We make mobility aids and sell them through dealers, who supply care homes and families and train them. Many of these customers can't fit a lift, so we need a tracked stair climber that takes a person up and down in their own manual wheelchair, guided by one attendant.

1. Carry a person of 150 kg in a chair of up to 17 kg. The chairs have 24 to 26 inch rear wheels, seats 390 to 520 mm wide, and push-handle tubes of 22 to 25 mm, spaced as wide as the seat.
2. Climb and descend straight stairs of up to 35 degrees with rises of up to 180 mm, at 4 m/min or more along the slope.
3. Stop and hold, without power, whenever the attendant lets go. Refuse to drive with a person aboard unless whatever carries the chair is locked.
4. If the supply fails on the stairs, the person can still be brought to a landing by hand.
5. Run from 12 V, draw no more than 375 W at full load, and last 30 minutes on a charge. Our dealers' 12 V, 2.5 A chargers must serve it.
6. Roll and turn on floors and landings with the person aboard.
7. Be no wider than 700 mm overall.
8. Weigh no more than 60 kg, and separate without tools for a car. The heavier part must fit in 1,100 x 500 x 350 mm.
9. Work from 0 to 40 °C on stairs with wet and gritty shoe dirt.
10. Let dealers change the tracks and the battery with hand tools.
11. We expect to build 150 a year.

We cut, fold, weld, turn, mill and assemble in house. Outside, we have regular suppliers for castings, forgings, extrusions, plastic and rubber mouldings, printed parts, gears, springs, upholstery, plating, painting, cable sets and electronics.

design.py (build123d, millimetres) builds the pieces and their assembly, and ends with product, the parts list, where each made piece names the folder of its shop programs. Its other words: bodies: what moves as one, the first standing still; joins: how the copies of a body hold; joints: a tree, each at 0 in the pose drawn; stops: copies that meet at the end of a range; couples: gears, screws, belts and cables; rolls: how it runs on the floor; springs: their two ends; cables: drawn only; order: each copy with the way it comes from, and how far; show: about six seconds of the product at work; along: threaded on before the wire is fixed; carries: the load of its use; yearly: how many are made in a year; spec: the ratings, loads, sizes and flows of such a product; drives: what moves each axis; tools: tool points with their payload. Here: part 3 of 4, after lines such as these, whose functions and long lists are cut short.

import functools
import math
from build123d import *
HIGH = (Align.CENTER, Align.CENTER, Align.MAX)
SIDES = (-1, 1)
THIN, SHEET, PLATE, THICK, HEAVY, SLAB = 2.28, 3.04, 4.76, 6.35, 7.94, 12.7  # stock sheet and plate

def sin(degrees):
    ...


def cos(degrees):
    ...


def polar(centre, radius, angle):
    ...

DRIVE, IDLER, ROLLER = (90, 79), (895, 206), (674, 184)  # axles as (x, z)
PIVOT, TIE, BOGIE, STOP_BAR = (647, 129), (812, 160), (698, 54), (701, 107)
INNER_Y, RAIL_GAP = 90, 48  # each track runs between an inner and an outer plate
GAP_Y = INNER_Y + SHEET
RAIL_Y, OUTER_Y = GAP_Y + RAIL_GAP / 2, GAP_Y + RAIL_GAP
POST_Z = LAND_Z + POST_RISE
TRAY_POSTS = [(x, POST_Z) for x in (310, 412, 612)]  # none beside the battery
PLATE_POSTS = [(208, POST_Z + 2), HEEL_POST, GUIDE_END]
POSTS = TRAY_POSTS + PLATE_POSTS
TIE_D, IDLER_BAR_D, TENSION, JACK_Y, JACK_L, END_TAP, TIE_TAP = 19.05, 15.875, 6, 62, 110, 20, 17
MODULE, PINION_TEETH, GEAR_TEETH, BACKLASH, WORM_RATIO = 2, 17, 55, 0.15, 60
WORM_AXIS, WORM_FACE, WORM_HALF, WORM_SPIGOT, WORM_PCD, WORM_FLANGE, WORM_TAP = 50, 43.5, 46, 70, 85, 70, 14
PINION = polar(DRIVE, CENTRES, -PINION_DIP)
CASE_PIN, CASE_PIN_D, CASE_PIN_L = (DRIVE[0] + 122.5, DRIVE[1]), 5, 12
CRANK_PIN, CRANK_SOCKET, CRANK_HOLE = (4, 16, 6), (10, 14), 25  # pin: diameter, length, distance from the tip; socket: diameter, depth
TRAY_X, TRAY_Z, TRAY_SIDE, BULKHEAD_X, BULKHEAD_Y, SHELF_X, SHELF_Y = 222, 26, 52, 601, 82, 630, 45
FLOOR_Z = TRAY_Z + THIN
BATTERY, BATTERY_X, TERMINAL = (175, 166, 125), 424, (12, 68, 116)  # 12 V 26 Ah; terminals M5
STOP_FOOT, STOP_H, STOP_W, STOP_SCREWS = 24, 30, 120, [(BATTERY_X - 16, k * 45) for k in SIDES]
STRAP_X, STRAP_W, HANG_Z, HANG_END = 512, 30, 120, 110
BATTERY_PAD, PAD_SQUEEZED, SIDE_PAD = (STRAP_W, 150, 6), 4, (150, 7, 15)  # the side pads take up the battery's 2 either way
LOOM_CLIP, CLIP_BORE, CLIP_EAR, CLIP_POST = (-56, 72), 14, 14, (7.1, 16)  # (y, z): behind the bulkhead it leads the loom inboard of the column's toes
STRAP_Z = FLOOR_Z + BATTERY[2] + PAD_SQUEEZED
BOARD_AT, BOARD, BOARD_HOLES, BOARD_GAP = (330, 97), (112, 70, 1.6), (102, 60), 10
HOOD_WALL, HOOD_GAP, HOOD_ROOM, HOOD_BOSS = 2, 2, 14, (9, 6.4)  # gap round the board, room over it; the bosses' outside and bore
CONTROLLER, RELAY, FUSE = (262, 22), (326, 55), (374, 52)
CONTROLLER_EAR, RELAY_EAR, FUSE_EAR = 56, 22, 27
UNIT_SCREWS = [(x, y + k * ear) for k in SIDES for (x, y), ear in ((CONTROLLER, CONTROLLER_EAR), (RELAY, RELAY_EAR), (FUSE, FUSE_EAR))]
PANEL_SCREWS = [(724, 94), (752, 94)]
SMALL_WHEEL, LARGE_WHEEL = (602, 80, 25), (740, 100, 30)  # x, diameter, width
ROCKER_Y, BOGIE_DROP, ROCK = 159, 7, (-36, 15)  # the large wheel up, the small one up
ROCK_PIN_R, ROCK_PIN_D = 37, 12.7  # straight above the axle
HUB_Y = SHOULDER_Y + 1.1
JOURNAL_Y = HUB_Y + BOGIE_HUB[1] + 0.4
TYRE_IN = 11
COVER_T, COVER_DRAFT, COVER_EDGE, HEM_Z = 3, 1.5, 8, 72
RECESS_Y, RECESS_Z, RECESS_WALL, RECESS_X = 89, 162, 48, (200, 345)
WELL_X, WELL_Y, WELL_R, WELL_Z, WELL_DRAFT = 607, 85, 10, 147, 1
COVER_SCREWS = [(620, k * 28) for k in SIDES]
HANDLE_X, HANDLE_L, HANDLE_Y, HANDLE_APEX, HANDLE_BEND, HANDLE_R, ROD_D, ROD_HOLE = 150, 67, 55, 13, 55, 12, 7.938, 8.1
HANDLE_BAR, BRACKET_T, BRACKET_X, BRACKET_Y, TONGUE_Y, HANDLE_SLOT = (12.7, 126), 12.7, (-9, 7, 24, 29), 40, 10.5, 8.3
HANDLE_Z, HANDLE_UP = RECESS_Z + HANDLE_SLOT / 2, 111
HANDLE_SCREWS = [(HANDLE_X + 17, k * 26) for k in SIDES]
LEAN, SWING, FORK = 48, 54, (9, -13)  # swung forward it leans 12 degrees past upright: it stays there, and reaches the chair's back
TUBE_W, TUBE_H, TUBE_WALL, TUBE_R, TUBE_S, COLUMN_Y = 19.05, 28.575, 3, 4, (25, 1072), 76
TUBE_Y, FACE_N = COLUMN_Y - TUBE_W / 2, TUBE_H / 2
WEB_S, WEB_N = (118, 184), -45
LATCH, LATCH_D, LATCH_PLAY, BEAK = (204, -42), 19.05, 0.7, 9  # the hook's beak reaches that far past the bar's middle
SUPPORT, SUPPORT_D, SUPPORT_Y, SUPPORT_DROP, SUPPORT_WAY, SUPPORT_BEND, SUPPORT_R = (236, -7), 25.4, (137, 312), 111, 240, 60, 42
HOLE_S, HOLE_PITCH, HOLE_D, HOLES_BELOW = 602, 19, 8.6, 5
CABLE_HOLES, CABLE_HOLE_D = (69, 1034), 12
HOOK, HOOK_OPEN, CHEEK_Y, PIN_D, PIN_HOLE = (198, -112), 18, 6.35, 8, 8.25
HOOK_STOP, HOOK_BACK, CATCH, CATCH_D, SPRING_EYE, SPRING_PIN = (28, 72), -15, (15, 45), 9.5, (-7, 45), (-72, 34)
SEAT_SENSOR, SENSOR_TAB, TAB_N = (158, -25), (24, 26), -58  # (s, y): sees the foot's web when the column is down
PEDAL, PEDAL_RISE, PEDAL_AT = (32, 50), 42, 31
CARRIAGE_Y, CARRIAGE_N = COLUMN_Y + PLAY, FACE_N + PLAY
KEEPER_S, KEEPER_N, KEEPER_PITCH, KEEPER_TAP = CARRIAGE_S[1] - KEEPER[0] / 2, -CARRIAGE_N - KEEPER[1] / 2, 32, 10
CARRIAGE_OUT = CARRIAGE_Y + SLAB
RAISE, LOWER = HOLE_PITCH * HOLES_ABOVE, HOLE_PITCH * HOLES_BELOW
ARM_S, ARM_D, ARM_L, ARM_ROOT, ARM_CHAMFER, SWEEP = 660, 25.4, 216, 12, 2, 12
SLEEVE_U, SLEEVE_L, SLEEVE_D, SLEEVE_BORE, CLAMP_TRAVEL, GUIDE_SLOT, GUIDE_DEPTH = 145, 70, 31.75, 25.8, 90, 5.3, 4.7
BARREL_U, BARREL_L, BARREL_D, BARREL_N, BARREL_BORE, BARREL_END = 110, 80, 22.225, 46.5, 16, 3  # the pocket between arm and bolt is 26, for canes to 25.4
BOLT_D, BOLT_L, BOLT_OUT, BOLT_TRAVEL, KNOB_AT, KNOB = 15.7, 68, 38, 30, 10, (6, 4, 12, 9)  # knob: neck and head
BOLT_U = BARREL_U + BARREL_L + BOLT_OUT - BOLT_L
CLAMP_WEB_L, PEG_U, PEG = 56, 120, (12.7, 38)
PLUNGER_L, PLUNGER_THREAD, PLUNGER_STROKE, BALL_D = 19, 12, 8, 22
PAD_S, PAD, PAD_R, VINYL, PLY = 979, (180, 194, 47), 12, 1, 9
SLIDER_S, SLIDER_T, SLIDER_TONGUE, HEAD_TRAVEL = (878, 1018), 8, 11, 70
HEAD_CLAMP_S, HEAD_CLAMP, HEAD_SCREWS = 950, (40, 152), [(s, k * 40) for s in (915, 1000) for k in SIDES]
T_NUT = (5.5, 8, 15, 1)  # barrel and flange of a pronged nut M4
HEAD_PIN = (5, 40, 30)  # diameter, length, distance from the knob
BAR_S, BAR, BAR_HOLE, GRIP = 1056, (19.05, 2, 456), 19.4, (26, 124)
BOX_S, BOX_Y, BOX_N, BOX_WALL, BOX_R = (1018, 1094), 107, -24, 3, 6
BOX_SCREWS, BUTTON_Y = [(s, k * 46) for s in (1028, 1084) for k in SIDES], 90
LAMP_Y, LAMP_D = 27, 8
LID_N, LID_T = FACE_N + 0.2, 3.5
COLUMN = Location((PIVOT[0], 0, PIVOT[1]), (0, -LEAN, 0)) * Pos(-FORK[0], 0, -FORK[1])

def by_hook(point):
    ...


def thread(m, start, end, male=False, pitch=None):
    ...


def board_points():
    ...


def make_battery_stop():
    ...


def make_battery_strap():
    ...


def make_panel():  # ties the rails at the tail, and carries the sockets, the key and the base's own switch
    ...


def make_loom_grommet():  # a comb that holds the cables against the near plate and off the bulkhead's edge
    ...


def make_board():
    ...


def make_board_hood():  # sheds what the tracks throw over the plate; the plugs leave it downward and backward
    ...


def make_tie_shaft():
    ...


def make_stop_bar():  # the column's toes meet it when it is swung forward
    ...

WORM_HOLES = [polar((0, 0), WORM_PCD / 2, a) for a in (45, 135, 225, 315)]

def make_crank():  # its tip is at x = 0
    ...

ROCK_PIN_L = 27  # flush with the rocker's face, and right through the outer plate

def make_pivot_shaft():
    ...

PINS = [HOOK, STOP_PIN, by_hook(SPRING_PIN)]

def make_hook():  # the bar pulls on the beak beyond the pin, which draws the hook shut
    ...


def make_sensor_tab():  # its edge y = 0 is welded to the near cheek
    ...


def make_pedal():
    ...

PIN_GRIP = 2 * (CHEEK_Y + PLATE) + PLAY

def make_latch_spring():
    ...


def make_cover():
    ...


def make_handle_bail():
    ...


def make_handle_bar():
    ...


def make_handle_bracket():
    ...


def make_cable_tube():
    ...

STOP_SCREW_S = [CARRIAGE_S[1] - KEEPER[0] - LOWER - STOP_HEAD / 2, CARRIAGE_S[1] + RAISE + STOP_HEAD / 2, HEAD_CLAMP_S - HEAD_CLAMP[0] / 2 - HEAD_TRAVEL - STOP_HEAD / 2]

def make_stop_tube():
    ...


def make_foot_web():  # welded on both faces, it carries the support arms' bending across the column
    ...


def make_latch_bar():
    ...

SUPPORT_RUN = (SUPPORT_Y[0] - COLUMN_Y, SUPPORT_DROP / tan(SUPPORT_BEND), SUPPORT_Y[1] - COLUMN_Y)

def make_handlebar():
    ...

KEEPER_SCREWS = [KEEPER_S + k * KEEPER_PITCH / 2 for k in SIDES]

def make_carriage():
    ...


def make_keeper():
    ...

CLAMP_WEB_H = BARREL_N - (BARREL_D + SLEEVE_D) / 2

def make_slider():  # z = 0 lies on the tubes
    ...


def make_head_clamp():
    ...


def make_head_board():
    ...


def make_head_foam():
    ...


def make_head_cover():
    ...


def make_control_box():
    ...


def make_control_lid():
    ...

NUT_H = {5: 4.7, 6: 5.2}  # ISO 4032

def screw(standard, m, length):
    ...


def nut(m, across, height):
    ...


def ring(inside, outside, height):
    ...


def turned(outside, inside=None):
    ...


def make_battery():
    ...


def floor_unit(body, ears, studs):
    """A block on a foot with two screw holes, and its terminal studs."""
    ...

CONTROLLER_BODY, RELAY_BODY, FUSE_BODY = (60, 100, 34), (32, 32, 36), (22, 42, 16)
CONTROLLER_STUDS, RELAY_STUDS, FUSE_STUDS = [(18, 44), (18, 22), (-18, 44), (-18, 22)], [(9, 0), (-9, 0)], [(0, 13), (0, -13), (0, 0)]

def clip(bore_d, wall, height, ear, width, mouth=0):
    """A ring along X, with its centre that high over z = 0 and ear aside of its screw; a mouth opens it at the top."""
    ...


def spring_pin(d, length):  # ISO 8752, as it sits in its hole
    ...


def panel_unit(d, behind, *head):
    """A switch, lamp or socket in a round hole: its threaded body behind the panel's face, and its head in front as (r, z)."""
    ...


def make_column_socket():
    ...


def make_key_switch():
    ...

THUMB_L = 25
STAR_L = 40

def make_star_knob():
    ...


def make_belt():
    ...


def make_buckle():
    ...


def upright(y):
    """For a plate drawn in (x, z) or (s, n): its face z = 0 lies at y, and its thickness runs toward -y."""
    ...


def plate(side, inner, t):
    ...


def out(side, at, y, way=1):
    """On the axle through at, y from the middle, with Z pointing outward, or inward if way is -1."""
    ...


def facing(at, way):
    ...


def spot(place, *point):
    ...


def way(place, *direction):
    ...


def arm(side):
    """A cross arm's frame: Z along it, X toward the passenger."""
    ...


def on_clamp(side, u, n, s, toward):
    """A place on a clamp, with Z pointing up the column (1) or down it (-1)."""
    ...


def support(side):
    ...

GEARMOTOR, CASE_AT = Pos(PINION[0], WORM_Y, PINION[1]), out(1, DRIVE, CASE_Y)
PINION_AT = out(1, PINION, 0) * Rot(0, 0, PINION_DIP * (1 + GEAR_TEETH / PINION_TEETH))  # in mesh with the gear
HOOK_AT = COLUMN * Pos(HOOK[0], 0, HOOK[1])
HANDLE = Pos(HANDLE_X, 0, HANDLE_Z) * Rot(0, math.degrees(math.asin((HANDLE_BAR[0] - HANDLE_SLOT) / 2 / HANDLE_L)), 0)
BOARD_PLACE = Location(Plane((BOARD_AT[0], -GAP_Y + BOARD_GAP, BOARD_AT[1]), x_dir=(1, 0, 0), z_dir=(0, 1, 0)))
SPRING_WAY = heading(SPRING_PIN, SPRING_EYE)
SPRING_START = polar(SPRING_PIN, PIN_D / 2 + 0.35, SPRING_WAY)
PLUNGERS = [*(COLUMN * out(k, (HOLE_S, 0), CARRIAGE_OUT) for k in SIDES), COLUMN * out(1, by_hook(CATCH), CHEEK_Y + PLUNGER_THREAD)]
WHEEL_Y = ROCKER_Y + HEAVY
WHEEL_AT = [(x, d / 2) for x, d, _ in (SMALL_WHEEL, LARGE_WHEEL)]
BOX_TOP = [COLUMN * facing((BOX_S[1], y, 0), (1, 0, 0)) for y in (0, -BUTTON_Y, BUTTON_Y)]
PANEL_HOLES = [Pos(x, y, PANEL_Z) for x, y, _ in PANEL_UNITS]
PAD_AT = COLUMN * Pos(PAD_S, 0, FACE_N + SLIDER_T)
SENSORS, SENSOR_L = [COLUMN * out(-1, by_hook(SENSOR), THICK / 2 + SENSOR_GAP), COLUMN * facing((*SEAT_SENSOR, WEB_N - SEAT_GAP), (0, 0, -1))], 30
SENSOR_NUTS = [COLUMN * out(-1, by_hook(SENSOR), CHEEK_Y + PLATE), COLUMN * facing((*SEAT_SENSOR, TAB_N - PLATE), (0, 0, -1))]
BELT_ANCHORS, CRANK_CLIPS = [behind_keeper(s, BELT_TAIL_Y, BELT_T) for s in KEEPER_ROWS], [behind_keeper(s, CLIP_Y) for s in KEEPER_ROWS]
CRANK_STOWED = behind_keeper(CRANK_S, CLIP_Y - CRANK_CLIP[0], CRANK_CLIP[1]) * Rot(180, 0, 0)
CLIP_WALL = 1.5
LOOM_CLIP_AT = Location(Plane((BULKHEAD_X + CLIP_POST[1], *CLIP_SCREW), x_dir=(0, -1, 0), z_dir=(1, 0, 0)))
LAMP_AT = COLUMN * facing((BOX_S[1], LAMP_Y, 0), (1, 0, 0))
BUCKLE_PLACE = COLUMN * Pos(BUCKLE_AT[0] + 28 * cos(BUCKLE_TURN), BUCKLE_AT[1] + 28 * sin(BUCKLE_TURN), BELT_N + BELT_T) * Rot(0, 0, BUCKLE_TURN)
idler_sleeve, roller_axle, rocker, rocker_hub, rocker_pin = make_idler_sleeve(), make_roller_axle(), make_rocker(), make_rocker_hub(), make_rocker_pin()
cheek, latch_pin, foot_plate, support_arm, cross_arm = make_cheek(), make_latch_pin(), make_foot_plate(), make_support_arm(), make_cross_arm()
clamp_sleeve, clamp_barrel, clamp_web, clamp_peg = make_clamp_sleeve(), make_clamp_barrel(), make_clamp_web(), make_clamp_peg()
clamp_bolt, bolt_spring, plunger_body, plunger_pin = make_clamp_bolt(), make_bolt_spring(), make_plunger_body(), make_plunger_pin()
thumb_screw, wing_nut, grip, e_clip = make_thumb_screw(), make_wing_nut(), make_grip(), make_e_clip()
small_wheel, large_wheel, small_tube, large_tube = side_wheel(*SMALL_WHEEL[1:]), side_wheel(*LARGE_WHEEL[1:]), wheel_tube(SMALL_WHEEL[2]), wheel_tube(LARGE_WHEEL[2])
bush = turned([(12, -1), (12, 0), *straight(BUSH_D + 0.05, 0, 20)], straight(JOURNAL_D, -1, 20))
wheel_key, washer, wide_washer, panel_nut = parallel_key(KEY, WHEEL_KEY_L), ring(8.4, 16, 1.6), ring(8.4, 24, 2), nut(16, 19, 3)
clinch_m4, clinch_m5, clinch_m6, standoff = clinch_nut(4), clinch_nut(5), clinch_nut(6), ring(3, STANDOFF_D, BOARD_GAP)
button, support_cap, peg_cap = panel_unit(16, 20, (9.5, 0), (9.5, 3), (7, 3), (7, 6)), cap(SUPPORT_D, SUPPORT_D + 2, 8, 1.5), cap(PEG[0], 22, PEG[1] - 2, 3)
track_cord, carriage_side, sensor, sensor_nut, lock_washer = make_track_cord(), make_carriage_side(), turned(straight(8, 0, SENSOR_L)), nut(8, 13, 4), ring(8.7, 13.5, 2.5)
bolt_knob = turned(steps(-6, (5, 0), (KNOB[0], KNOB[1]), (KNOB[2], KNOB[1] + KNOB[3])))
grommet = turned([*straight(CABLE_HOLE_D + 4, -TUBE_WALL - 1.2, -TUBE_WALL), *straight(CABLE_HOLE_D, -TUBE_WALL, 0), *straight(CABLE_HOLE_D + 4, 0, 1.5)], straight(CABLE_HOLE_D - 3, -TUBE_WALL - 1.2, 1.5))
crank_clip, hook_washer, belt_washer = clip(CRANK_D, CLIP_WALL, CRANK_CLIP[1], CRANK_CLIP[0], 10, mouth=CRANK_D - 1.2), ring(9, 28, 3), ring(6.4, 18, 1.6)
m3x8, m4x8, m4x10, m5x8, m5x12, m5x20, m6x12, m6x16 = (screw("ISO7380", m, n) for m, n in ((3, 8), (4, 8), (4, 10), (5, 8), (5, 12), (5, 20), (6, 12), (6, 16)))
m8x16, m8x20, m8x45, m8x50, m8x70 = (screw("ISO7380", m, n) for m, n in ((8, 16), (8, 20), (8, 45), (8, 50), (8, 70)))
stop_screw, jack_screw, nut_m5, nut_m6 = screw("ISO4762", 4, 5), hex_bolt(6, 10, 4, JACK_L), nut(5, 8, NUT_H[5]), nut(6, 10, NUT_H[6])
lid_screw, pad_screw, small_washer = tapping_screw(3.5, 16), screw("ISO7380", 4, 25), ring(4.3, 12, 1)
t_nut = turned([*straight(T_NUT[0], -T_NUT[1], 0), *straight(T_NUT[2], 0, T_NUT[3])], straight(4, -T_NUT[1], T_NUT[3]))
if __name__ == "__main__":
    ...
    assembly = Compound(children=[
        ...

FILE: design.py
        *[out(k, polar(BOGIE, ROCK_PIN_R, 90), WHEEL_Y - ROCK_PIN_L) * rocker_pin for k in SIDES],  # Rocker pin
        *[out(k, BOGIE, HUB_Y) * bush for k in SIDES],  # Rocker bush
        *[out(k, BOGIE, JOURNAL_Y) * wide_washer for k in SIDES],  # Rocker washer
        *[out(k, BOGIE, JOURNAL_Y + 2) * m8x16 for k in SIDES],  # Rocker screw
        *[out(k, WHEEL_AT[0], WHEEL_Y) * small_wheel for k in SIDES],  # Small wheel
        *[out(k, WHEEL_AT[1], WHEEL_Y) * large_wheel for k in SIDES],  # Large wheel
        *[out(k, WHEEL_AT[0], WHEEL_Y) * small_tube for k in SIDES],  # Small wheel tube
        *[out(k, WHEEL_AT[1], WHEEL_Y) * large_tube for k in SIDES],  # Large wheel tube
        *[out(k, at, WHEEL_Y + TYRE_IN + wheel[2] - 1) * washer for at, wheel in zip(WHEEL_AT, (SMALL_WHEEL, LARGE_WHEEL)) for k in SIDES],  # Axle washer
        *[out(k, WHEEL_AT[0], WHEEL_Y + TYRE_IN + SMALL_WHEEL[2] + 0.6) * m8x45 for k in SIDES],  # Small axle screw
        *[out(k, WHEEL_AT[1], WHEEL_Y + TYRE_IN + LARGE_WHEEL[2] + 0.6) * m8x50 for k in SIDES],  # Large axle screw
        out(1, PIVOT, 0) * make_pivot_shaft(),  # Pivot shaft-1
        *[out(k, PIVOT, GAP_Y) * m8x16 for k in SIDES],  # Pivot screw
        out(1, TIE, 0) * make_tie_shaft(),  # Tie shaft-1
        out(1, STOP_BAR, 0) * make_stop_bar(),  # Stop bar-1
        *[out(k, STOP_BAR, GAP_Y) * m8x16 for k in SIDES],  # Bar screw
        *[COLUMN * plate(k, CHEEK_Y, PLATE) * cheek for k in SIDES],  # Cheek
        HOOK_AT * upright(THICK / 2) * make_hook(),  # Latch hook-1
        HOOK_AT * Rot(0, LEAN, 0) * Pos(PEDAL_AT, 0, PEDAL_RISE) * make_pedal(),  # Pedal-1
        *[COLUMN * out(-1, at, CHEEK_Y + PLATE, -1) * latch_pin for at in PINS],  # Latch pin
        *[COLUMN * out(-1, at, CHEEK_Y + PLATE, -1) * Pos(0, 0, PIN_GRIP + 0.05) * e_clip for at in PINS],  # Pin clip
        *[COLUMN * out(k, HOOK, THICK / 2 + 0.1) * hook_washer for k in SIDES],  # Hook washer
        HOOK_AT * facing((SPRING_START[0], 0, SPRING_START[1]), (cos(SPRING_WAY), 0, sin(SPRING_WAY))) * make_latch_spring(),  # Latch spring-1
        COLUMN * Pos(SEAT_SENSOR[0], -CHEEK_Y - PLATE, TAB_N - PLATE) * make_sensor_tab(),  # Sensor tab-1
        *[place * sensor for place in SENSORS],  # Latch sensor
        *[place * sensor_nut for place in SENSOR_NUTS],  # Sensor nut
        COLUMN * out(1, by_hook(CATCH), CHEEK_Y + PLATE) * nut(12, 18, 6),  # Catch nut-1
        *[place * plunger_body for place in PLUNGERS],  # Plunger body
        *[place * plunger_pin for place in PLUNGERS],  # Plunger pin
        Pos(BATTERY_X, 0, FLOOR_Z) * make_battery(),  # Battery-1
        Pos(BATTERY_X, 0, FLOOR_Z) * make_battery_stop(),  # Battery stop-1
        *[Pos(x, y, FLOOR_Z + THIN) * m4x8 for x, y in STOP_SCREWS],  # Angle screw
        Pos(STRAP_X, 0, 0) * make_battery_strap(),  # Battery strap-1
        Pos(STRAP_X, 0, STRAP_Z) * Box(*BATTERY_PAD, align=HIGH),  # Battery pad-1
        *[Pos(BATTERY_X + BATTERY[0] / 2, k * (INNER_Y - THIN - SIDE_PAD[1] / 2), POST_Z + 2) * Box(*SIDE_PAD) for k in SIDES],  # Side pad
        *[out(k, (STRAP_X, HANG_Z), GAP_Y) * m5x8 for k in SIDES],  # Strap screw
        *[out(k, (STRAP_X, HANG_Z), INNER_Y - SHEET, -1) * clinch_m5 for k in SIDES],  # Strap nut
        Pos(*CONTROLLER, FLOOR_Z) * floor_unit(CONTROLLER_BODY, (0, CONTROLLER_EAR), CONTROLLER_STUDS),  # Motor controller-1
        Pos(*RELAY, FLOOR_Z) * floor_unit(RELAY_BODY, (0, RELAY_EAR), RELAY_STUDS),  # Main relay-1
        Pos(*FUSE, FLOOR_Z) * floor_unit(FUSE_BODY, (0, FUSE_EAR), FUSE_STUDS),  # Main fuse-1
        *[Pos(x, y, FLOOR_Z + 3) * m4x8 for x, y in UNIT_SCREWS],  # Unit screw
        BOARD_PLACE * make_board(),  # Control board-1
        *[out(-1, at, GAP_Y, -1) * standoff for at in board_points()],  # Board standoff
        BOARD_PLACE * make_board_hood(),  # Board hood-1
        *[out(-1, at, GAP_Y - BOARD_GAP - BOARD[2] - HOOD_WALL, -1) * m3x8 for at in board_points()],  # Board screw
        Location(Plane.YZ.offset(BULKHEAD_X - 1)) * make_loom_grommet(),  # Loom grommet-1
        LOOM_CLIP_AT * Pos(0, 0, -CLIP_POST[1]) * ring(4, *CLIP_POST),  # Clip post-1
        LOOM_CLIP_AT * clip(CLIP_BORE, CLIP_WALL, CLIP_BORE / 2 + CLIP_WALL, CLIP_EAR, 10),  # Loom clip-1
        *[place * Pos(0, 0, CLIP_WALL) * m4x8 for place in (LOOM_CLIP_AT, *CRANK_CLIPS)],  # Clip screw
        Location() * make_panel(),  # Socket panel-1
        *[out(k, at, GAP_Y) * m4x8 for k in SIDES for at in PANEL_SCREWS],  # Panel screw
        *[out(k, at, INNER_Y - THIN, -1) * clinch_m4 for k in SIDES for at in PANEL_SCREWS],  # Leg nut
        PANEL_HOLES[0] * make_column_socket(),  # Column socket-1
        PANEL_HOLES[0] * turned([(6, 1), (6, 8), (9, 8), (9, 16), (7.5, 17), (7.5, 28), (5, 32)]),  # Column plug-1
        PANEL_HOLES[1] * panel_unit(16, 18, (10.5, 0), (10.5, 6), (9.5, 7)),  # Charging socket-1
        PANEL_HOLES[2] * make_key_switch(),  # Key switch-1
        PANEL_HOLES[3] * panel_unit(12, 18, (8, 0), (8, 3), (2, 4), (3, 20)),  # Base switch-1
        PANEL_HOLES[3] * Pos(0, 0, -THIN - 3) * nut(12, 14, 3),  # Switch nut-1
        LAMP_AT * panel_unit(LAMP_D, 16, (5, 0), (5, 2), (2.5, 3), (1.5, 5)),  # Battery lamp-1
        LAMP_AT * Pos(0, 0, -BOX_WALL - 3) * nut(LAMP_D, 10, 3),  # Lamp nut-1
        *[place * Pos(0, 0, -t - 3) * panel_nut for t, places in ((THIN, PANEL_HOLES[:3]), (BOX_WALL, BOX_TOP)) for place in places],  # Panel nut
        Location() * make_cover(),  # Cover-1
        *[Pos(x, y, WELL_Z + COVER_T) * small_washer for x, y in COVER_SCREWS],  # Cover washer
        *[Pos(x, y, WELL_Z + COVER_T + 1) * m4x10 for x, y in COVER_SCREWS],  # Cover screw
        HANDLE * make_handle_bail(),  # Handle bail-1
        HANDLE * out(1, (-HANDLE_L, 0), 0) * make_handle_bar(),  # Handle bar-1
        Pos(HANDLE_X, 0, RECESS_Z) * make_handle_bracket(),  # Handle bracket-1
        *[Pos(x, y, RECESS_Z + BRACKET_T) * screw("ISO7380", 6, 25) for x, y in HANDLE_SCREWS],  # Handle screw
        COLUMN * Pos(0, -TUBE_Y, 0) * make_cable_tube(),  # Near column tube-1
        COLUMN * Pos(0, TUBE_Y, 0) * make_stop_tube(),  # Far column tube-1
        *[COLUMN * facing((s, TUBE_W - COLUMN_Y, 0), (0, 1, 0)) * grommet for s in CABLE_HOLES],  # Grommet
        *[COLUMN * facing((s, TUBE_Y, -FACE_N), (0, 0, -1)) * stop_screw for s in STOP_SCREW_S],  # Stop screw
        *[COLUMN * plate(k, COLUMN_Y, THICK) * foot_plate for k in SIDES],  # Foot plate
        COLUMN * Pos(WEB_S[0], 0, WEB_N) * make_foot_web(),  # Foot web-1
        COLUMN * out(1, LATCH, 0) * make_latch_bar(),  # Latch bar-1
        *[support(k) * support_arm for k in SIDES],  # Support arm
        *[support(k) * facing((SUPPORT_RUN[2], SUPPORT_DROP, 0), (1, 0, 0)) * support_cap for k in SIDES],  # Support cap
        COLUMN * out(1, (BAR_S, 0), 0) * make_handlebar(),  # Handlebar-1
        *[COLUMN * out(k, (BAR_S, 0), BAR[2] / 2 + 4 - GRIP[1]) * grip for k in SIDES],  # Grip
        COLUMN * Pos(0, 0, CARRIAGE_N) * make_carriage(),  # Carriage-1
        *[COLUMN * plate(k, CARRIAGE_Y, SLAB) * carriage_side for k in SIDES],  # Carriage side
        COLUMN * Pos(KEEPER_S, 0, KEEPER_N) * make_keeper(),  # Keeper-1
        *[COLUMN * out(k, (s, KEEPER_N), CARRIAGE_OUT) * m5x20 for k in SIDES for s in KEEPER_SCREWS],  # Keeper screw
        *[arm(k) * cross_arm for k in SIDES],  # Cross arm

        *[arm(k) * Pos(0, 0, SLEEVE_U) * Rot(90 + 90 * k, 0, 0) * clamp_sleeve for k in SIDES],  # Clamp sleeve
        *[arm(k) * Pos(BARREL_N, 0, BARREL_U) * clamp_barrel for k in SIDES],  # Clamp barrel
        *[on_clamp(k, SLEEVE_U, (SLEEVE_D + CLAMP_WEB_H) / 2, -PLATE / 2, 1) * clamp_web for k in SIDES],  # Clamp web
        *[on_clamp(k, PEG_U, 0, SLEEVE_D / 2, 1) * clamp_peg for k in SIDES],  # Clamp peg
        *[on_clamp(k, PEG_U, 0, SLEEVE_D / 2 + PEG[1], 1) * peg_cap for k in SIDES],  # Peg cap
        *[arm(k) * facing((-SLEEVE_D / 2, 0, SLEEVE_U), (-1, 0, 0)) * nut_m5 for k in SIDES],  # Guide nut
        *[arm(k) * facing((-SLEEVE_D / 2 - NUT_H[5], 0, SLEEVE_U), (-1, 0, 0)) * m5x12 for k in SIDES],  # Guide screw
        *[on_clamp(k, SLEEVE_U, 0, -SLEEVE_D / 2, -1) * nut_m6 for k in SIDES],  # Sleeve nut
        *[on_clamp(k, SLEEVE_U, 0, -ARM_D / 2 - THUMB_L, -1) * thumb_screw for k in SIDES],  # Thumb screw
        *[on_clamp(k, SLEEVE_U, 0, -SLEEVE_D / 2 - NUT_H[6], -1) * wing_nut for k in SIDES],  # Wing nut
        *[arm(k) * Pos(BARREL_N, 0, BOLT_U) * clamp_bolt for k in SIDES],  # Clamp bolt
        *[arm(k) * Pos(BARREL_N, 0, BARREL_U + BARREL_END) * bolt_spring for k in SIDES],  # Bolt spring
        *[arm(k) * facing((BARREL_N + BOLT_D / 2, 0, BOLT_U + KNOB_AT), (1, 0, 0)) * bolt_knob for k in SIDES],  # Bolt knob
        COLUMN * make_belt(),  # Belt-1
        *[place * belt_washer for place in BELT_ANCHORS],  # Belt washer
        *[place * Pos(0, 0, 1.6) * m6x16 for place in BELT_ANCHORS],  # Belt screw
        BUCKLE_PLACE * make_buckle(),  # Buckle-1
        *[place * crank_clip for place in CRANK_CLIPS],  # Crank clip
        CRANK_STOWED * make_crank(),  # Crank-1
        CRANK_STOWED * facing((CRANK_PIN[2], -CRANK_PIN[1] / 2, 0), (0, 1, 0)) * spring_pin(*CRANK_PIN[:2]),  # Crank pin-1
        COLUMN * Pos(0, 0, FACE_N) * make_slider(),  # Headrest slider-1
        COLUMN * Pos(HEAD_CLAMP_S, 0, -FACE_N - THICK) * make_head_clamp(),  # Headrest clamp-1
        COLUMN * Pos(HEAD_CLAMP_S, HEAD_PIN[2], FACE_N + SLIDER_T - HEAD_PIN[1] - 2) * spring_pin(*HEAD_PIN[:2]),  # Clamp pin-1
        COLUMN * facing((HEAD_CLAMP_S, 0, -FACE_N - THICK), (0, 0, -1)) * make_star_knob(),  # Star knob-1
        PAD_AT * make_head_board(),  # Headrest board-1
        *[PAD_AT * Pos(s - PAD_S, y, PLY) * t_nut for s, y in HEAD_SCREWS],  # Headrest nut
        PAD_AT * make_head_foam(),  # Headrest foam-1
        PAD_AT * make_head_cover(),  # Headrest cover-1
        *[COLUMN * facing((s, y, FACE_N - SLIDER_TONGUE), (0, 0, -1)) * pad_screw for s, y in HEAD_SCREWS],  # Headrest screw
        COLUMN * make_control_box(),  # Control box-1
        COLUMN * make_control_lid(),  # Control lid-1
        *[COLUMN * Pos(s, y, LID_N + LID_T) * lid_screw for s, y in BOX_SCREWS],  # Lid screw
        BOX_TOP[0] * panel_unit(16, 20, (10, 0), (10, 4), (7, 4), (7, 11), (12.5, 12), (12.5, 22), (10, 25), (5, 26)),  # Stop button-1
        *[place * button for place in BOX_TOP[1:]],  # Travel button
    ])

# ---------------------------------------------------------------- product
STEEL, STRONG, STAINLESS, ALUMINIUM, ACETAL = "mild steel S235", "structural steel S355", "stainless steel 304", "aluminium 6061-T6", "acetal (POM)"
GEARMOTOR_NAME = "worm gearmotor: reducer size 050 in a round flange case, 60:1, self-locking, output rated 58 N m, with crank socket; brushed motor 12 V 300 W 2400 rpm; spring brake 2 N m, 12 V 10 W"
PLUNGER_NAME = "spring index plunger M12 x 1.5, pin 8, ball knob, with rest position"
LARGE_WHEEL_NAME = "wheel 100 x 30, grey polyurethane tyre, rated 150 kg, with axle tube and spacer"
BELT_NAME = "lap belt, 50 mm webbing, with push-button buckle"
ACROSS, ALONG, NORMAL = [0, 1, 0], way(COLUMN, 1, 0, 0), way(COLUMN, 0, 0, 1)
UP, DOWN, FRONT, BACK = [0, 0, 1], [0, 0, -1], [-1, 0, 0], [1, 0, 0]
NAMES = {1: "near", 2: "far"}


def made(name, material, finish, *threads, **more):
    return {name: {"folder": name.lower().replace(" ", "_").replace("-", "_"), "material": material, "finish": finish, **({"threads": list(threads)} if threads else {}), **more}}


def bought(name, what, finish, material, grams, *threads, **more):
    return {name: {"bought": what, "finish": finish, "material": material, "grams": grams, **({"threads": list(threads)} if threads else {}), **more}}


def standard(what, *names, finish="zinc steel"):
    return {name: {"bought": what, "finish": finish} for name in names}


def fine(m, start, end, male=True, pitch=1):
    return thread(m, (0, 0, start), (0, 0, end), male, pitch)


def copies(name, *numbers):
    return [f"{name}-{n}" for n in numbers]


def each(n, *names):
    return [f"{name}-{n}" for name in names]


def on_posts(name, n, places=POSTS):
    return copies(name, *(len(POSTS) * (n - 1) + POSTS.index(at) + 1 for at in places))


def minus(direction):
    return [-v for v in direction]


def side_way(n):
    return [0, SIDES[n - 1], 0]


def put(names, direction=None, travel=30, **more):
    names = [names] if isinstance(names, str) else names
    return {"put": names, **({"from": direction, "travel": travel} if direction else {}), **more}


def group(name, steps_, direction, travel):
    return [{"group": name, "steps": steps_}, put("@" + name, direction, travel)]


def hinge(name, on, at, axis=ACROSS, **more):
    return {"name": name, "type": "hinge", "on": on, "moves": name, "at": list(at) if len(at) == 3 else [at[0], 0, at[1]], "axis": axis, **more}


def slide(name, on, at, axis, span, **more):
    return {"name": name, "type": "slide", "on": on, "moves": name, "at": at, "axis": axis, "range": span, **more}


pieces = {
    **made("Inner plate", STEEL, "black paint"), **made("Outer plate", STEEL, "black paint"), **made("Tray", STEEL, "black paint"), **made("Bridge", STEEL, "black paint"),
    **made("Battery stop", STEEL, "black paint"), **made("Battery strap", STEEL, "black paint"), **made("Socket panel", STEEL, "black paint"),
    **made("Track guide", "HDPE", "#8a8a84 plastic"), **made("Post", "steel C45", "zinc steel"), **made("Track", "rubber NR", "black rubber"),
    **made("Drive shaft", "steel C45", "blackened steel"), **made("Bearing housing", ALUMINIUM, "aluminium"), **made("Drive wheel", ALUMINIUM, "black anodised"),
    **made("End washer", STAINLESS, "stainless steel"), **made("Gear", "alloy steel 42CrMo4", "steel"), **made("Pinion", "alloy steel 42CrMo4", "steel"), **made("Gear case", ALUMINIUM, "aluminium"),
    **made("Idler", ACETAL, "black plastic"), **made("Hold-down roller", ACETAL, "black plastic"), **made("Axle sleeve", STAINLESS, "stainless steel"), **made("Roller axle", STAINLESS, "stainless steel"),
    **made("Idler bar", STAINLESS, "stainless steel"), **made("Bogie axle", STAINLESS, "stainless steel"), **made("Stop bar", STAINLESS, "stainless steel"), **made("Crank", STAINLESS, "stainless steel"),
    **made("Rocker", STAINLESS, "stainless steel"), **made("Rocker hub", STAINLESS, "stainless steel"), **made("Rocker pin", STAINLESS, "stainless steel"),
    **{k: v for name in ("Pivot shaft", "Tie shaft", "Cheek", "Sensor tab") for k, v in made(name, STRONG, "blackened steel").items()},  # zinc plate, passivated black
    **made("Latch hook", STRONG, "zinc steel"), **made("Pedal", STRONG, "#a31d1d paint"), **made("Latch pin", STAINLESS, "stainless steel"), **made("Latch spring", "spring steel", "zinc steel"),
    **made("Loom grommet", "rubber EPDM", "black rubber"), **made("Control board", "FR4", "green"), **made("Cover", "ASA", "#f4f5f7 plastic"),
    **made("Handle bail", STAINLESS, "stainless steel"), **made("Handle bar", STAINLESS, "stainless steel"), **made("Handle bracket", ALUMINIUM, "aluminium"),
    **{k: v for name in ("Near column tube", "Far column tube", "Foot plate", "Foot web", "Latch bar", "Support arm", "Handlebar", "Carriage", "Carriage side", "Cross arm", "Headrest clamp")
       for k, v in made(name, STAINLESS, "stainless steel").items()},
    **made("Keeper", ALUMINIUM, "black anodised"), **made("Clamp bolt", STAINLESS, "blackened steel"),
    **{k: v for name in ("Clamp sleeve", "Clamp barrel", "Clamp web", "Clamp peg") for k, v in made(name, STEEL, "black paint").items()},
    **made("Bolt spring", "spring steel", "zinc steel"), **made("Headrest slider", ACETAL, "black plastic"),
    **made("Headrest board", "plywood", "plywood"), **made("Headrest foam", "foam", "grey plastic"), **made("Headrest cover", "fabric", "#25282d plastic"),  # the cover is vinyl cloth, pulled over and stapled
    **made("Control box", "PA12", "black plastic"), **made("Control lid", "PA12", "black plastic"), **made("Board hood", "PA12", "black plastic"),

    **bought("Worm reducer", GEARMOTOR_NAME, "#5d6b7a paint", "aluminium A380", 2100, *(thread(8, (x, WORM_FACE, z), (x, WORM_FACE - WORM_TAP, z)) for x, z in WORM_HOLES)),
    **bought("Worm wheel", GEARMOTOR_NAME, "bronze", "phosphor bronze", 1200), **bought("Motor stator", GEARMOTOR_NAME, "black paint", "steel", 2100),
    **bought("Motor rotor", GEARMOTOR_NAME, "copper", "steel", 1750), **bought("Motor brake", GEARMOTOR_NAME, "zinc steel", "steel", 750),
    **bought("Track cord", "endless aramid-cord band 11 x 3.6, 2000 long, rubberised, with a low-friction polyamide inner face", "#1e1e1e plastic", "fabric", 90),
    **bought("Battery pad", "self-adhesive EPDM foam strip 30 x 6", "black rubber", "foam", 4), **bought("Side pad", "self-adhesive EPDM foam strip 15 x 7", "black rubber", "foam", 2),
    **bought("Battery", "sealed lead-acid battery 12 V 26 Ah, 166 x 175 x 125", "dark grey plastic", "ABS", 8700),
    **bought("Motor controller", "four-quadrant DC motor controller 12 V 40 A, current limit 55 A, with ramps, brake output and thermal cut-back, potted", "black anodised", "aluminium A380", 380),
    **bought("Main relay", "sealed power relay 12 V 100 A", "black plastic", "PBT-GF30", 90),
    **bought("Main fuse", "fuse holder with MIDI fuse 50 A and, after it, blade fuse 7.5 A", "black plastic", "PBT-GF30", 40),
    **bought("Latch sensor", "inductive sensor M8 x 1, flush, range 3 mm, PNP, 10 to 30 V", "nickel", "brass", 15, fine(8, 0, SENSOR_L)),
    **bought("Column socket", "panel socket M16, 7 poles, keyed, 2 A, IP67 also when open, with break contact", "nickel", "zinc", 14, fine(16, 0, -10)),
    **bought("Column plug", "push-pull cable plug M16, 7 poles, keyed, 2 A, IP67, with cable clamp", "black plastic", "PA6", 20),
    **bought("Charging socket", "charging socket M16, 3 poles, keyed, 12 V 5 A, with cap", "black plastic", "PA6", 14, fine(16, 0, -10)),
    **bought("Base switch", "toggle switch M12, (on)-off-(on), 12 V 5 A, with boot", "#a31d1d plastic", "PA6", 20, fine(12, 0, -10)),
    **bought("Stop button", "emergency stop button 16 mm, twist release, 12 V 5 A, potted IP67", "#d3303a plastic", "PA6", 20, fine(16, 0, -10)),
    **bought("Travel button", "push button 16 mm, momentary, 12 V 2 A, potted IP67", "#56606e plastic", "PA6", 10, fine(16, 0, -10)),
    **bought("Key switch", "key switch 16 mm, charge-off-run, 12 V 5 A", "nickel", "zinc", 30, fine(16, 0, -10)),
    **bought("Battery lamp", "panel LED 8 mm, red and green, 20 mA", "green plastic", "PC", 4, fine(8, 0, -10)),
    **bought("Panel nut", "panel nut M16 x 1", "nickel", "brass", 3, fine(16, 0, 3, False)), **bought("Switch nut", "panel nut M12 x 1", "nickel", "brass", 1, fine(12, 0, 3, False)),
    **bought("Lamp nut", "panel nut M8 x 1", "nickel", "brass", 1, fine(8, 0, 3, False)), **standard("ISO4035 M8x1", "Sensor nut"), **standard("ISO4035 M12x1.5", "Catch nut"),
    **bought("Small wheel", "wheel 80 x 25, grey rubber tyre, with axle tube and spacer", "#8b9099 plastic", "PP", 75), **bought("Small wheel tube", "wheel 80 x 25, grey rubber tyre, with axle tube and spacer", "zinc steel", "steel", 28),
    **bought("Large wheel", LARGE_WHEEL_NAME, "#8b9099 plastic", "PA6", 140), **bought("Large wheel tube", LARGE_WHEEL_NAME, "zinc steel", "steel", 30),
    **bought("Rocker bush", "flanged plain bearing 16 x 18 x 21", "bronze", "phosphor bronze", 11), **bought("Shaft seal", "rotary shaft seal 40 x 52 x 7", "black rubber", "rubber NBR", 12),
    **bought("Wheel key", "parallel key DIN 6885 A 8 x 7 x 36", "steel", "steel C45", 15), **bought("Gear key", "parallel key DIN 6885 A 8 x 7 x 45", "steel", "steel C45", 19),
    **bought("Pinion key", "parallel key DIN 6885 A 8 x 7 x 45", "steel", "steel C45", 19),
    **bought("Pinion washer", "washer ISO 7094 M10", "zinc steel", "steel", 19), **bought("Rocker washer", "washer ISO 7093 M8", "blackened steel", "steel", 6),
    **bought("Hook washer", "washer ISO 7094 M8", "zinc steel", "steel", 13),
    **bought("Plunger body", PLUNGER_NAME, "stainless steel", STAINLESS, 16, fine(12, 0, -PLUNGER_THREAD, pitch=1.5)),
    **bought("Plunger pin", PLUNGER_NAME, "black plastic", STAINLESS, 24),
    **bought("Thumb screw", "T-knob screw M6 x 25", "black plastic", "steel", 9, thread(6, (0, 0, 0), (0, 0, -THUMB_L), True)),
    **bought("Star knob", "star knob 40 with screw M8 x 40", "black plastic", "steel", 35, thread(8, (0, 0, 0), (0, 0, -STAR_L), True)),
    **bought("Bolt knob", "knurled shoulder screw M5", "stainless steel", STAINLESS, 9, thread(5, (0, 0, 0), (0, 0, -6), True)),
    **bought("Grip", "rubber grip for 19 mm tube", "black rubber", "rubber", 40), **bought("Peg cap", "rubber cap for 12.7 mm rod", "black rubber", "rubber", 12),
    **bought("Support cap", "rubber cap for 25.4 mm rod", "black rubber", "rubber", 2), **bought("Grommet", "rubber grommet 9 for a 12 mm hole in a 3 mm wall", "black rubber", "rubber", 1),
    **bought("Lock washer", "wedge lock washer pair DIN 25201 M8", "blackened steel", "steel", 1.5),
    **bought("Belt", BELT_NAME, "#1e2023 plastic", "fabric", 110), **bought("Buckle", BELT_NAME, "#8e2226 plastic", "PA6", 60),
    **bought("Belt washer", "washer ISO 7093 M6", "zinc steel", "steel", 2.8), **bought("Cover washer", "washer ISO 7093 M4", "zinc steel", "steel", 0.8),
    **{k: v for name, d, length, grams in (("Clamp pin", *HEAD_PIN[:2], 4), ("Case pin", CASE_PIN_D, CASE_PIN_L, 1.2), ("Crank pin", *CRANK_PIN[:2], 1))
       for k, v in bought(name, f"slotted spring pin ISO 8752 {d} x {length}", "stainless steel", "stainless spring steel 301", grams).items()},
    **bought("Loom clip", "nylon P-clip 14", "black plastic", "PA6", 1.5), **bought("Crank clip", "nylon snap clip for 9.5 mm rod", "black plastic", "PA6", 1),
    # Bearings are sealed (2RS). Every screw in the frame, the drive, the bogies and the carriage goes in with medium thread locker.
    **standard("BEARING 6205", "Main bearing inner", "Main bearing outer", finish="steel"), **standard("BEARING 6002", "Small bearing inner", "Small bearing outer", finish="steel"),
    **standard("ISO7380 M3x8", "Board screw"), **standard("ISO7380 M4x8", "Angle screw", "Unit screw", "Panel screw", "Clip screw"), **standard("ISO7380 M4x10", "Cover screw"),
    **standard("ISO7380 M5x8", "Bridge screw", "Strap screw"), **standard("ISO7380 M5x12", "Housing screw", "Case screw", "Guide screw"), **standard("ISO7380 M5x20", "Keeper screw"),
    **standard("ISO7380 M6x12", "Post screw", finish="blackened steel"), **standard("ISO7380 M6x16", "Belt screw"), **standard("ISO7380 M10x20", "Pinion screw"), **standard("ISO7380 M8x20", "Reducer screw"), **standard("ISO7380 M6x25", "Handle screw"),
    **standard("ISO7380 M8x16", "Roller screw", "Pivot screw", "Bar screw"), **standard("ISO7380 M8x16", "Rocker screw", finish="blackened steel"),
    **standard("ISO7380 M8x20", "Wheel screw", finish="blackened steel"), **standard("ISO7380 M8x70", "Through screw"),
    **standard("ISO7380 M8x45", "Small axle screw", finish="blackened steel"), **standard("ISO7380 M8x50", "Large axle screw"),
    **standard("ISO4762 M4x5", "Stop screw"), **standard(f"ISO4017 M6x{JACK_L}", "Tension screw"), **standard("ISO4032 M6", "Tension nut"), **standard("DIN315 M6", "Wing nut", finish="blackened steel"),
    **standard("ISO7089 M8", "Through washer", "Axle washer"), **standard("DIN6799 6", "Pin clip"), **standard("STANDOFF M3x10", "Board standoff"), **standard("STANDOFF M4x16", "Clip post"),
    **standard("CLINCH M4", "Floor nut", "Cover nut", "Leg nut"), **standard("CLINCH M5", "Bridge nut", "Strap nut"), **standard("CLINCH M6", "Handle nut", "Post nut"),
    **standard("ISO4032 M5", "Guide nut", finish="blackened steel"), **standard("ISO4032 M6", "Sleeve nut", finish="blackened steel"),
    **standard("TAPPING 3.5x16", "Lid screw", finish="blackened steel"), **standard("ISO7380 M4x25", "Headrest screw"),
    **bought("Headrest nut", "pronged T-nut M4", "zinc steel", "steel", 2, thread(4, (0, 0, -T_NUT[1]), (0, 0, T_NUT[3]))),
}

bodies = {
    "frame": ["Inner plate-1"],
    "drive": [*each(1, "Drive shaft", "Gear", "Gear key"), *(c for n in NAMES for c in each(n, "Main bearing inner", "Drive wheel", "Wheel key", "End washer", "Lock washer", "Wheel screw"))],
    "pinion": each(1, "Pinion", "Pinion key", "Pinion washer", "Pinion screw", "Worm wheel"),
    "rotor": ["Motor rotor-1"],
    "bogie": ["Bogie axle-1", *copies("Rocker washer", 1, 2), *copies("Rocker screw", 1, 2)],
    "hook": each(1, "Latch hook", "Pedal"), "safety catch": ["Plunger pin-3"], "handle": each(1, "Handle bail", "Handle bar"),
    "column": [*each(1, "Near column tube", "Far column tube", "Foot web", "Latch bar", "Handlebar", "Control box", "Control lid", "Stop button", "Battery lamp", "Lamp nut"),
               *(c for n in NAMES for c in each(n, "Grommet", "Foot plate", "Support arm", "Support cap", "Grip", "Travel button")), *copies("Stop screw", 1, 2, 3), *copies("Lid screw", 1, 2, 3, 4), *copies("Panel nut", 4, 5, 6)],
    "carriage": [*each(1, "Carriage", "Keeper", "Belt", "Buckle", "Crank", "Crank pin"), *copies("Keeper screw", 1, 2, 3, 4), *copies("Clip screw", 2, 3),
                 *(c for n in NAMES for c in each(n, "Carriage side", "Cross arm", "Plunger body", "Belt washer", "Belt screw", "Crank clip"))],
    "headrest": [*each(1, "Headrest slider", "Headrest clamp", "Clamp pin", "Star knob", "Headrest board", "Headrest foam", "Headrest cover"), *copies("Headrest screw", 1, 2, 3, 4), *copies("Headrest nut", 1, 2, 3, 4)],
}
CLINCHED = [("Floor nut", 8, "Tray-1"), ("Cover nut", 2, "Tray-1"), ("Leg nut", 4, "Socket panel-1"), ("Bridge nut", 4, "Bridge-1"), ("Handle nut", 2, "Bridge-1"), ("Strap nut", 2, "Battery strap-1")]
joins = [
    *([f"Cheek-{n}", f"{shaft}-1", "weld"] for n in NAMES for shaft in ("Pivot shaft", "Tie shaft")), ["Sensor tab-1", "Cheek-1", "weld"], ["Pedal-1", "Latch hook-1", "weld"],  # MAG fillets
    ["Handle bar-1", "Handle bail-1", "weld"], ["Shaft seal-1", "Gear case-1", "press"], ["Battery pad-1", "Battery strap-1", "glue"], ["Loom grommet-1", "Inner plate-1", "glue"],
    ["Case pin-1", "Gear case-1", "press"], ["Case pin-1", "Inner plate-2", "press"], ["Crank pin-1", "Crank-1", "press"], ["Clip post-1", "Tray-1", "press"],
    *([f"Side pad-{n}", "Tray-1", "glue"] for n in NAMES), *(["Crank-1", f"Crank clip-{n}", "snap"] for n in (1, 2)),
    ["Column plug-1", "Column socket-1", "press"],  # it latches, and is pulled by hand when the column is lifted off
    *([f"{name}-{n + 1}", holder, "press"] for name, count, holder in CLINCHED for n in range(count)),
    *([f"Board standoff-{n}", "Inner plate-1", "press"] for n in (1, 2, 3, 4)),
    *([f"Small bearing inner-{n}", axle, "press"] for n, axle in enumerate([a for a in (*copies("Axle sleeve", 1, 2), *copies("Roller axle", 1, 2)) for _ in SIDES], 1)),
    *([f"Small bearing outer-{n}", wheel, "press"] for n, wheel in enumerate([w for w in (*copies("Idler", 1, 2), *copies("Hold-down roller", 1, 2)) for _ in SIDES], 1)),
    *([f"Headrest nut-{n}", "Headrest board-1", "press"] for n in (1, 2, 3, 4)),  # they hold by their prongs
    ["Headrest foam-1", "Headrest board-1", "glue"], ["Headrest cover-1", "Headrest board-1", "glue"], ["Clamp pin-1", "Headrest slider-1", "press"],
]
joints = [
    hinge("drive", "frame", DRIVE), hinge("pinion", "frame", PINION), hinge("rotor", "frame", spot(GEARMOTOR, 0, 0, WORM_AXIS), BACK),
    slide("safety catch", "frame", spot(PLUNGERS[2], 0, 0, 0), ACROSS, [0, PLUNGER_STROKE]),
    hinge("hook", "frame", spot(HOOK_AT, 0, 0, 0), range=[0, HOOK_OPEN], after={"safety catch": PLUNGER_STROKE}),
    hinge("column", "frame", PIVOT, minus(ACROSS), range=[0, SWING], after={"safety catch": PLUNGER_STROKE, "hook": HOOK_OPEN}),  # once unlatched it also lifts off its shaft
    slide("bogie", "frame", [BOGIE[0], 0, BOGIE[1]], DOWN, [0, BOGIE_DROP], holds_by="load"),  # the floor holds it up; on the stairs it hangs
    hinge("handle", "frame", (HANDLE_X, HANDLE_Z), range=[0, HANDLE_UP], holds_by="hand"),
    slide("carriage", "column", spot(COLUMN, HOLE_S, 0, 0), minus(ALONG), [-RAISE, LOWER], after={f"{side} plunger": PLUNGER_STROKE for side in NAMES.values()}, holds_by=["Plunger pin-1", "Near column tube-1"]),
    slide("headrest", "column", spot(COLUMN, HEAD_CLAMP_S, 0, 0), minus(ALONG), [0, HEAD_TRAVEL], holds_by=["Headrest clamp-1", "Near column tube-1"]),
]
stops = [
    {"joint": "hook", "at": 0, "between": ["Latch hook-1", "Latch pin-2"]}, {"joint": "hook", "at": HOOK_OPEN, "between": ["Latch hook-1", "Latch pin-2"]},
    {"joint": "column", "at": 0, "between": ["Latch bar-1", "Cheek-1"]}, {"joint": "column", "at": SWING, "between": ["Foot plate-1", "Stop bar-1"]},
    *({"joint": "bogie", "at": at, "between": ["Bogie axle-1", "Outer plate-1"]} for at in (0, BOGIE_DROP)),
    {"joint": "handle", "at": 0, "between": ["Handle bar-1", "Cover-1"]}, {"joint": "handle", "at": HANDLE_UP, "between": ["Handle bail-1", "Handle bracket-1"]},
    {"joint": "carriage", "at": -RAISE, "between": ["Keeper-1", "Stop screw-2"]}, {"joint": "carriage", "at": LOWER, "between": ["Keeper-1", "Stop screw-1"]},
    {"joint": "headrest", "at": 0, "between": ["Headrest slider-1", "Control box-1"]}, {"joint": "headrest", "at": HEAD_TRAVEL, "between": ["Headrest clamp-1", "Stop screw-3"]},
]
couples = [
    {"follows": "pinion", "drive": "drive", "ratio": -GEAR_TEETH / PINION_TEETH, "between": ["Pinion-1", "Gear-1"]},
    {"follows": "rotor", "drive": "pinion", "ratio": WORM_RATIO, "between": ["Motor rotor-1", "Worm wheel-1"], "unit": True},
]
springs = [{"copy": "Latch spring-1", "from": ["frame", spot(HOOK_AT, SPRING_PIN[0], 0, SPRING_PIN[1])], "to": ["hook", spot(HOOK_AT, SPRING_EYE[0], 0, SPRING_EYE[1])]}]

for n, side in NAMES.items():
    k, tube = SIDES[n - 1], f"{side.title()} column tube-1"
    bodies |= {
        f"{side} idler": [f"Idler-{n}", *copies("Small bearing outer", 2 * n - 1, 2 * n)], f"{side} roller": [f"Hold-down roller-{n}", *copies("Small bearing outer", 2 * n + 3, 2 * n + 4)],
        f"{side} rocker": [*each(n, "Rocker", "Rocker hub", "Rocker pin", "Rocker bush", "Small wheel tube", "Large wheel tube", "Small axle screw", "Large axle screw"), *copies("Axle washer", n, n + 2)],
        f"{side} small wheel": [f"Small wheel-{n}"], f"{side} large wheel": [f"Large wheel-{n}"], f"{side} plunger": [f"Plunger pin-{n}"],
        f"{side} clamp": each(n, "Clamp sleeve", "Clamp barrel", "Clamp web", "Clamp peg", "Peg cap", "Guide nut", "Guide screw", "Sleeve nut", "Thumb screw", "Wing nut", "Bolt spring"), f"{side} bolt": each(n, "Clamp bolt", "Bolt knob"),
    }
    joins += [[f"{a}-{n}", f"{b}-{n}", "weld"] for a, b in (("Rocker hub", "Rocker"), ("Rocker pin", "Rocker"), ("Support arm", "Foot plate"), ("Cross arm", "Carriage side"), ("Clamp web", "Clamp barrel"))]  # TIG, as are all that follow
    joins += [[f"{name}-{n}", f"Clamp sleeve-{n}", "weld"] for name in ("Clamp web", "Clamp peg", "Guide nut", "Sleeve nut")]
    joins += [[f"Foot plate-{n}", other, "weld"] for other in (tube, "Foot web-1", "Latch bar-1")] + [["Handlebar-1", tube, "weld"], [f"Carriage side-{n}", "Carriage-1", "weld"]]
    joins += [[f"{a}-{n}", f"{b}-{n}", "press"] for a, b in (("Main bearing outer", "Bearing housing"), ("Rocker bush", "Rocker hub"), ("Support cap", "Support arm"), ("Peg cap", "Clamp peg"))]
    joins += [[f"Main bearing inner-{n}", "Drive shaft-1", "press"], [f"Grip-{n}", "Handlebar-1", "press"], [f"Grommet-{n}", "Near column tube-1", "snap"]]
    joins += [[f"Track-{n}", cord, "overmould"] for cord in copies("Track cord", 2 * n - 1, 2 * n)]
    joins += [[nut_, holder, "press"] for holder, places in (("Tray-1", TRAY_POSTS), (f"Inner plate-{n}", PLATE_POSTS)) for nut_ in on_posts("Post nut", n, places)]
    joints += [
        hinge(f"{side} idler", "frame", (IDLER[0], k * RAIL_Y, IDLER[1])), hinge(f"{side} roller", "frame", (ROLLER[0], k * RAIL_Y, ROLLER[1])),
        hinge(f"{side} rocker", "bogie", (BOGIE[0], k * ROCKER_Y, BOGIE[1]), range=list(ROCK), after={"bogie": BOGIE_DROP}, holds_by="load"),  # the steps set it
        *(hinge(f"{side} {size} wheel", f"{side} rocker", (x, k * (WHEEL_Y + 24), z)) for size, (x, z) in zip(("small", "large"), WHEEL_AT)),
        slide(f"{side} plunger", "carriage", spot(PLUNGERS[n - 1], 0, 0, 0), side_way(n), [0, PLUNGER_STROKE]),
        slide(f"{side} clamp", "carriage", spot(arm(k), 0, 0, SLEEVE_U), way(arm(k), 0, 0, -1), [0, CLAMP_TRAVEL], holds_by=[f"Thumb screw-{n}", f"Cross arm-{n}"]),
        slide(f"{side} bolt", f"{side} clamp", spot(arm(k), BARREL_N, 0, BOLT_U), way(arm(k), 0, 0, -1), [0, BOLT_TRAVEL]),
    ]
    stops += [{"joint": f"{side} {joint}", "at": at, "between": each(n, a, b)} for joint, a, b, ends in (
        ("rocker", "Rocker pin", "Outer plate", ROCK), ("clamp", "Guide screw", "Cross arm", (0, CLAMP_TRAVEL)), ("bolt", "Bolt knob", "Clamp barrel", (0, BOLT_TRAVEL))) for at in ends]
    couples += [{"follows": f"{side} idler", "drive": "drive", "between": each(n, "Idler", "Drive wheel"), "belt": f"Track-{n}"},
                {"follows": f"{side} roller", "drive": "drive", "between": each(n, "Hold-down roller", "Drive wheel"), "belt": f"Track-{n}", "crossed": True}]  # the roller runs on the lugs
    springs += [{"copy": f"Bolt spring-{n}", "from": [f"{side} clamp", spot(arm(k), BARREL_N, 0, BARREL_U + BARREL_END)], "to": [f"{side} bolt", spot(arm(k), BARREL_N, 0, BOLT_U)]}]


def housing_steps(n):
    outward = side_way(n)
    return [*group(f"housing {n}", [put(f"Bearing housing-{n}"), put(each(n, "Main bearing outer", "Main bearing inner"), minus(outward))], minus(outward), 30),
            put(copies("Housing screw", *range(4 * n - 3, 4 * n + 1)), outward)]


def plate_steps(n):
    """What goes on an inner plate before the frame is closed."""
    outward = side_way(n)
    return [put(f"Inner plate-{n}"), put(on_posts("Post nut", n, PLATE_POSTS), minus(outward), 10), *housing_steps(n),
            *group(f"roller {n}", roller_steps(f"Hold-down roller-{n}", f"Roller axle-{n}", 2 * n + 3, n), outward, 20), put(f"Roller screw-{2 * n - 1}", minus(outward), 20)]


def roller_steps(wheel, axle, first, n):
    outward = side_way(n)
    return [put(wheel), put(axle, outward, 60), *(put(each(first + i, "Small bearing outer", "Small bearing inner"), to) for i, to in enumerate((minus(outward), outward)))]


def rail_steps(n):  # the track comes finished, its rubber pressed round the cord
    outward = side_way(n)
    return [
        put(f"Wheel key-{n}", path=[[5, 0, 0], [0, 40 * outward[1], 0]]), put(f"Drive wheel-{n}", outward, 60), put(f"End washer-{n}", outward), put(f"Lock washer-{n}", outward), put(f"Wheel screw-{n}", outward, 40),
        *group(f"track {n}", [put(copies("Track cord", 2 * n - 1, 2 * n)), put(f"Track-{n}", in_place="poured"), put(f"Track guide-{n}", path=[[-4, 0, 9], [0, 60 * outward[1], 0]]), {"group": f"idler {n}", "steps": roller_steps(f"Idler-{n}", f"Axle sleeve-{n}", 2 * n - 1, n)},
                              put(f"@idler {n}", path=[[-9, 0, -7], [0, 60 * outward[1], 0]])], outward, 70),
        put(f"Axle sleeve-{n + 2}", outward, 60), put(f"Outer plate-{n}", outward, 40), put(on_posts("Post screw", n), outward),
        put(f"Roller screw-{2 * n}", outward), put(copies("Through washer", n, n + 2), outward), put(copies("Through screw", n, n + 2), outward, 80),
    ]


def bogie_steps(n):
    outward = side_way(n)
    return [
        *group(f"rocker {n}", [put(f"Rocker-{n}"), put(each(n, "Rocker hub", "Rocker pin"), minus(outward)), put(f"Rocker bush-{n}", minus(outward))], outward, 40),
        put(f"Rocker washer-{n}", outward), put(f"Rocker screw-{n}", outward),
        put(each(n, "Small wheel", "Small wheel tube"), outward, 50), put(each(n, "Large wheel", "Large wheel tube"), outward, 50),
        put(copies("Axle washer", n, n + 2), outward), put(each(n, "Small axle screw", "Large axle screw"), outward, 60),
    ]


def clamp_steps(n):
    outward, front = way(arm(SIDES[n - 1]), 0, 0, 1), way(arm(SIDES[n - 1]), 1, 0, 0)
    return [
        *group(f"clamp {n}", [put(f"Clamp sleeve-{n}"), put(f"Clamp web-{n}", front), put(f"Clamp barrel-{n}", front), put(f"Clamp peg-{n}", ALONG),
                              put(f"Guide nut-{n}", minus(front)), put(f"Sleeve nut-{n}", minus(ALONG)), put(f"Peg cap-{n}", ALONG, 45),
                              put(f"Bolt spring-{n}", outward, 90), put(f"Clamp bolt-{n}", outward, 40), put(f"Bolt knob-{n}", front)], outward, 120),
        put(f"Guide screw-{n}", minus(front)), *group(f"thumb screw {n}", [put(f"Thumb screw-{n}"), put(f"Wing nut-{n}", ALONG)], minus(ALONG), 30),
    ]


NEAR, FAR, SEATING = side_way(1), side_way(2), 12  # the column's forks go onto their shaft that many degrees short of the latch
column_steps = [
    put("Foot web-1"), put("Foot plate-1", NEAR), put("Foot plate-2", FAR), put("Latch bar-1", FAR, 180), put(each(1, "Near column tube", "Far column tube"), NORMAL, 40),
    put("Handlebar-1", FAR, 330), put("Support arm-1", NEAR), put("Support arm-2", FAR), put("Support cap-1", NEAR), put("Support cap-2", FAR), put(copies("Grommet", 1, 2), FAR, 10),
    put(copies("Stop screw", 1, 2, 3), minus(NORMAL)),
    *group("carriage", [put("Carriage-1"), *(put(f"{name}-{n}", side_way(n)) for name in ("Carriage side", "Cross arm") for n in NAMES), *clamp_steps(1), *clamp_steps(2)], NORMAL, 60),
    put("Keeper-1", minus(NORMAL)), *(step for n in NAMES for step in (put(copies("Keeper screw", 2 * n - 1, 2 * n), side_way(n), 22), put(each(n, "Plunger body", "Plunger pin"), side_way(n), 22))),
    *group("controls", [put("Control box-1"), put(["Stop button-1", "Battery lamp-1", *copies("Travel button", 1, 2)], ALONG), put([*copies("Panel nut", 4, 5, 6), "Lamp nut-1"], minus(ALONG), 20)], minus(NORMAL), 50),
    put("Control lid-1", NORMAL), put(copies("Lid screw", 1, 2, 3, 4), NORMAL), put("Grip-1", NEAR, 130), put("Grip-2", FAR, 130),
    *group("headrest", [put("Headrest board-1"), put(copies("Headrest nut", 1, 2, 3, 4), NORMAL), put("Headrest foam-1", NORMAL), put("Headrest cover-1", NORMAL, 60), *group("slider", [put("Headrest slider-1"), put("Clamp pin-1", minus(NORMAL))], minus(NORMAL), 30), put(copies("Headrest screw", 1, 2, 3, 4), minus(NORMAL))], NORMAL, 30),
    put("Headrest clamp-1", minus(NORMAL)), put("Star knob-1", minus(NORMAL), 45), put("Belt-1", in_place="wound"), put(copies("Belt washer", 1, 2), minus(NORMAL)),
    put(copies("Belt screw", 1, 2), minus(NORMAL)), put("Buckle-1", way(BUCKLE_PLACE, 0, -1, 0), 50), put(copies("Crank clip", 1, 2), minus(NORMAL)), put(copies("Clip screw", 2, 3), minus(NORMAL)),
    *group("crank", [put("Crank-1"), put("Crank pin-1", NEAR, 20)], minus(NORMAL), 30),
]
order = [
    *plate_steps(2), *group("tray", [put("Tray-1"), put([*copies("Floor nut", *range(1, 9)), *copies("Cover nut", 1, 2)], DOWN, 10), *(put(on_posts("Post nut", n, TRAY_POSTS), minus(side_way(n)), 10) for n in NAMES),
                                    put("Clip post-1", FRONT, 20), put("Loom clip-1", BACK), put("Clip screw-1", BACK), put("Side pad-1", FAR), put("Side pad-2", NEAR)], NEAR, 30), put(on_posts("Post", 2), FAR),
    put(each(1, "Motor controller", "Main relay", "Main fuse", "Battery stop"), UP, 60), put([*copies("Unit screw", *range(1, 7)), *copies("Angle screw", 1, 2)], UP),
    *group("shaft", [put("Drive shaft-1"), put("Gear key-1", BACK, 10), put("Gear-1", FAR, 80)], NEAR, 70),
    *group("gearmotor", [put("Gear case-1"), put("Shaft seal-1", NEAR, 15), put(each(1, "Worm reducer", "Worm wheel", "Motor stator", "Motor rotor", "Motor brake"), NEAR), put(copies("Reducer screw", 1, 2, 3, 4), FAR, 70),
                         *group("pinion", [put("Pinion-1"), put("Pinion key-1", way(PINION_AT, 1, 0, 0), 10)], FAR, 150), put("Pinion washer-1", NEAR), put("Pinion screw-1", NEAR)], NEAR, 260),
    put("Case pin-1", FAR, 20), put(copies("Case screw", 1, 2, 3, 4), FAR),
    *group("bridge", [put("Bridge-1"), put(copies("Handle nut", 1, 2), DOWN, 10), put(copies("Bridge nut", 1, 2), FAR, 10), put(copies("Bridge nut", 3, 4), NEAR, 10)], UP, 60), put(copies("Bridge screw", 3, 4), FAR),
    *group("latch", [put("Pivot shaft-1"), put("Cheek-1", NEAR, 100), put("Tie shaft-1", FAR, 110), put("Cheek-2", FAR, 100), put("Sensor tab-1", NEAR),
                     put("Latch sensor-1", NEAR), put("Sensor nut-1", NEAR),
                     put("Latch sensor-2", NORMAL), put("Sensor nut-2", minus(NORMAL), 15), put("Latch pin-3", NEAR), put("Pin clip-3", minus(ALONG), 10), put("Latch spring-1", NORMAL, 90)], NEAR, 30), put("Pivot screw-2", FAR),
    put("Stop bar-1", NEAR), put("Bar screw-2", FAR),
    {"group": "panel", "steps": [put("Socket panel-1"), put(copies("Leg nut", 1, 2), FAR, 10), put(copies("Leg nut", 3, 4), NEAR, 10), put(each(1, "Column socket", "Charging socket", "Key switch", "Base switch"), UP),
                     put([*copies("Panel nut", 1, 2, 3), "Switch nut-1"], DOWN)]}, put("@panel", path=[[0, -8, 0], [0, 0, -130]]), put(copies("Panel screw", 3, 4), FAR),
    *group("near plate", [*plate_steps(1), put(copies("Board standoff", 1, 2, 3, 4), NEAR, 15), put("Control board-1", FAR), put("Board hood-1", FAR), put(copies("Board screw", 1, 2, 3, 4), FAR), put("Loom grommet-1", FAR)], NEAR, 70),
    put(on_posts("Post", 1), NEAR), put(["Pivot screw-1", "Bar screw-1", *copies("Bridge screw", 1, 2), *copies("Panel screw", 1, 2)], NEAR),
    put("Battery-1", UP, 140), *group("strap", [put("Battery strap-1"), put("Strap nut-1", FAR, 10), put("Strap nut-2", NEAR, 10), put("Battery pad-1", DOWN)], UP, 60), put("Strap screw-1", NEAR), put("Strap screw-2", FAR),
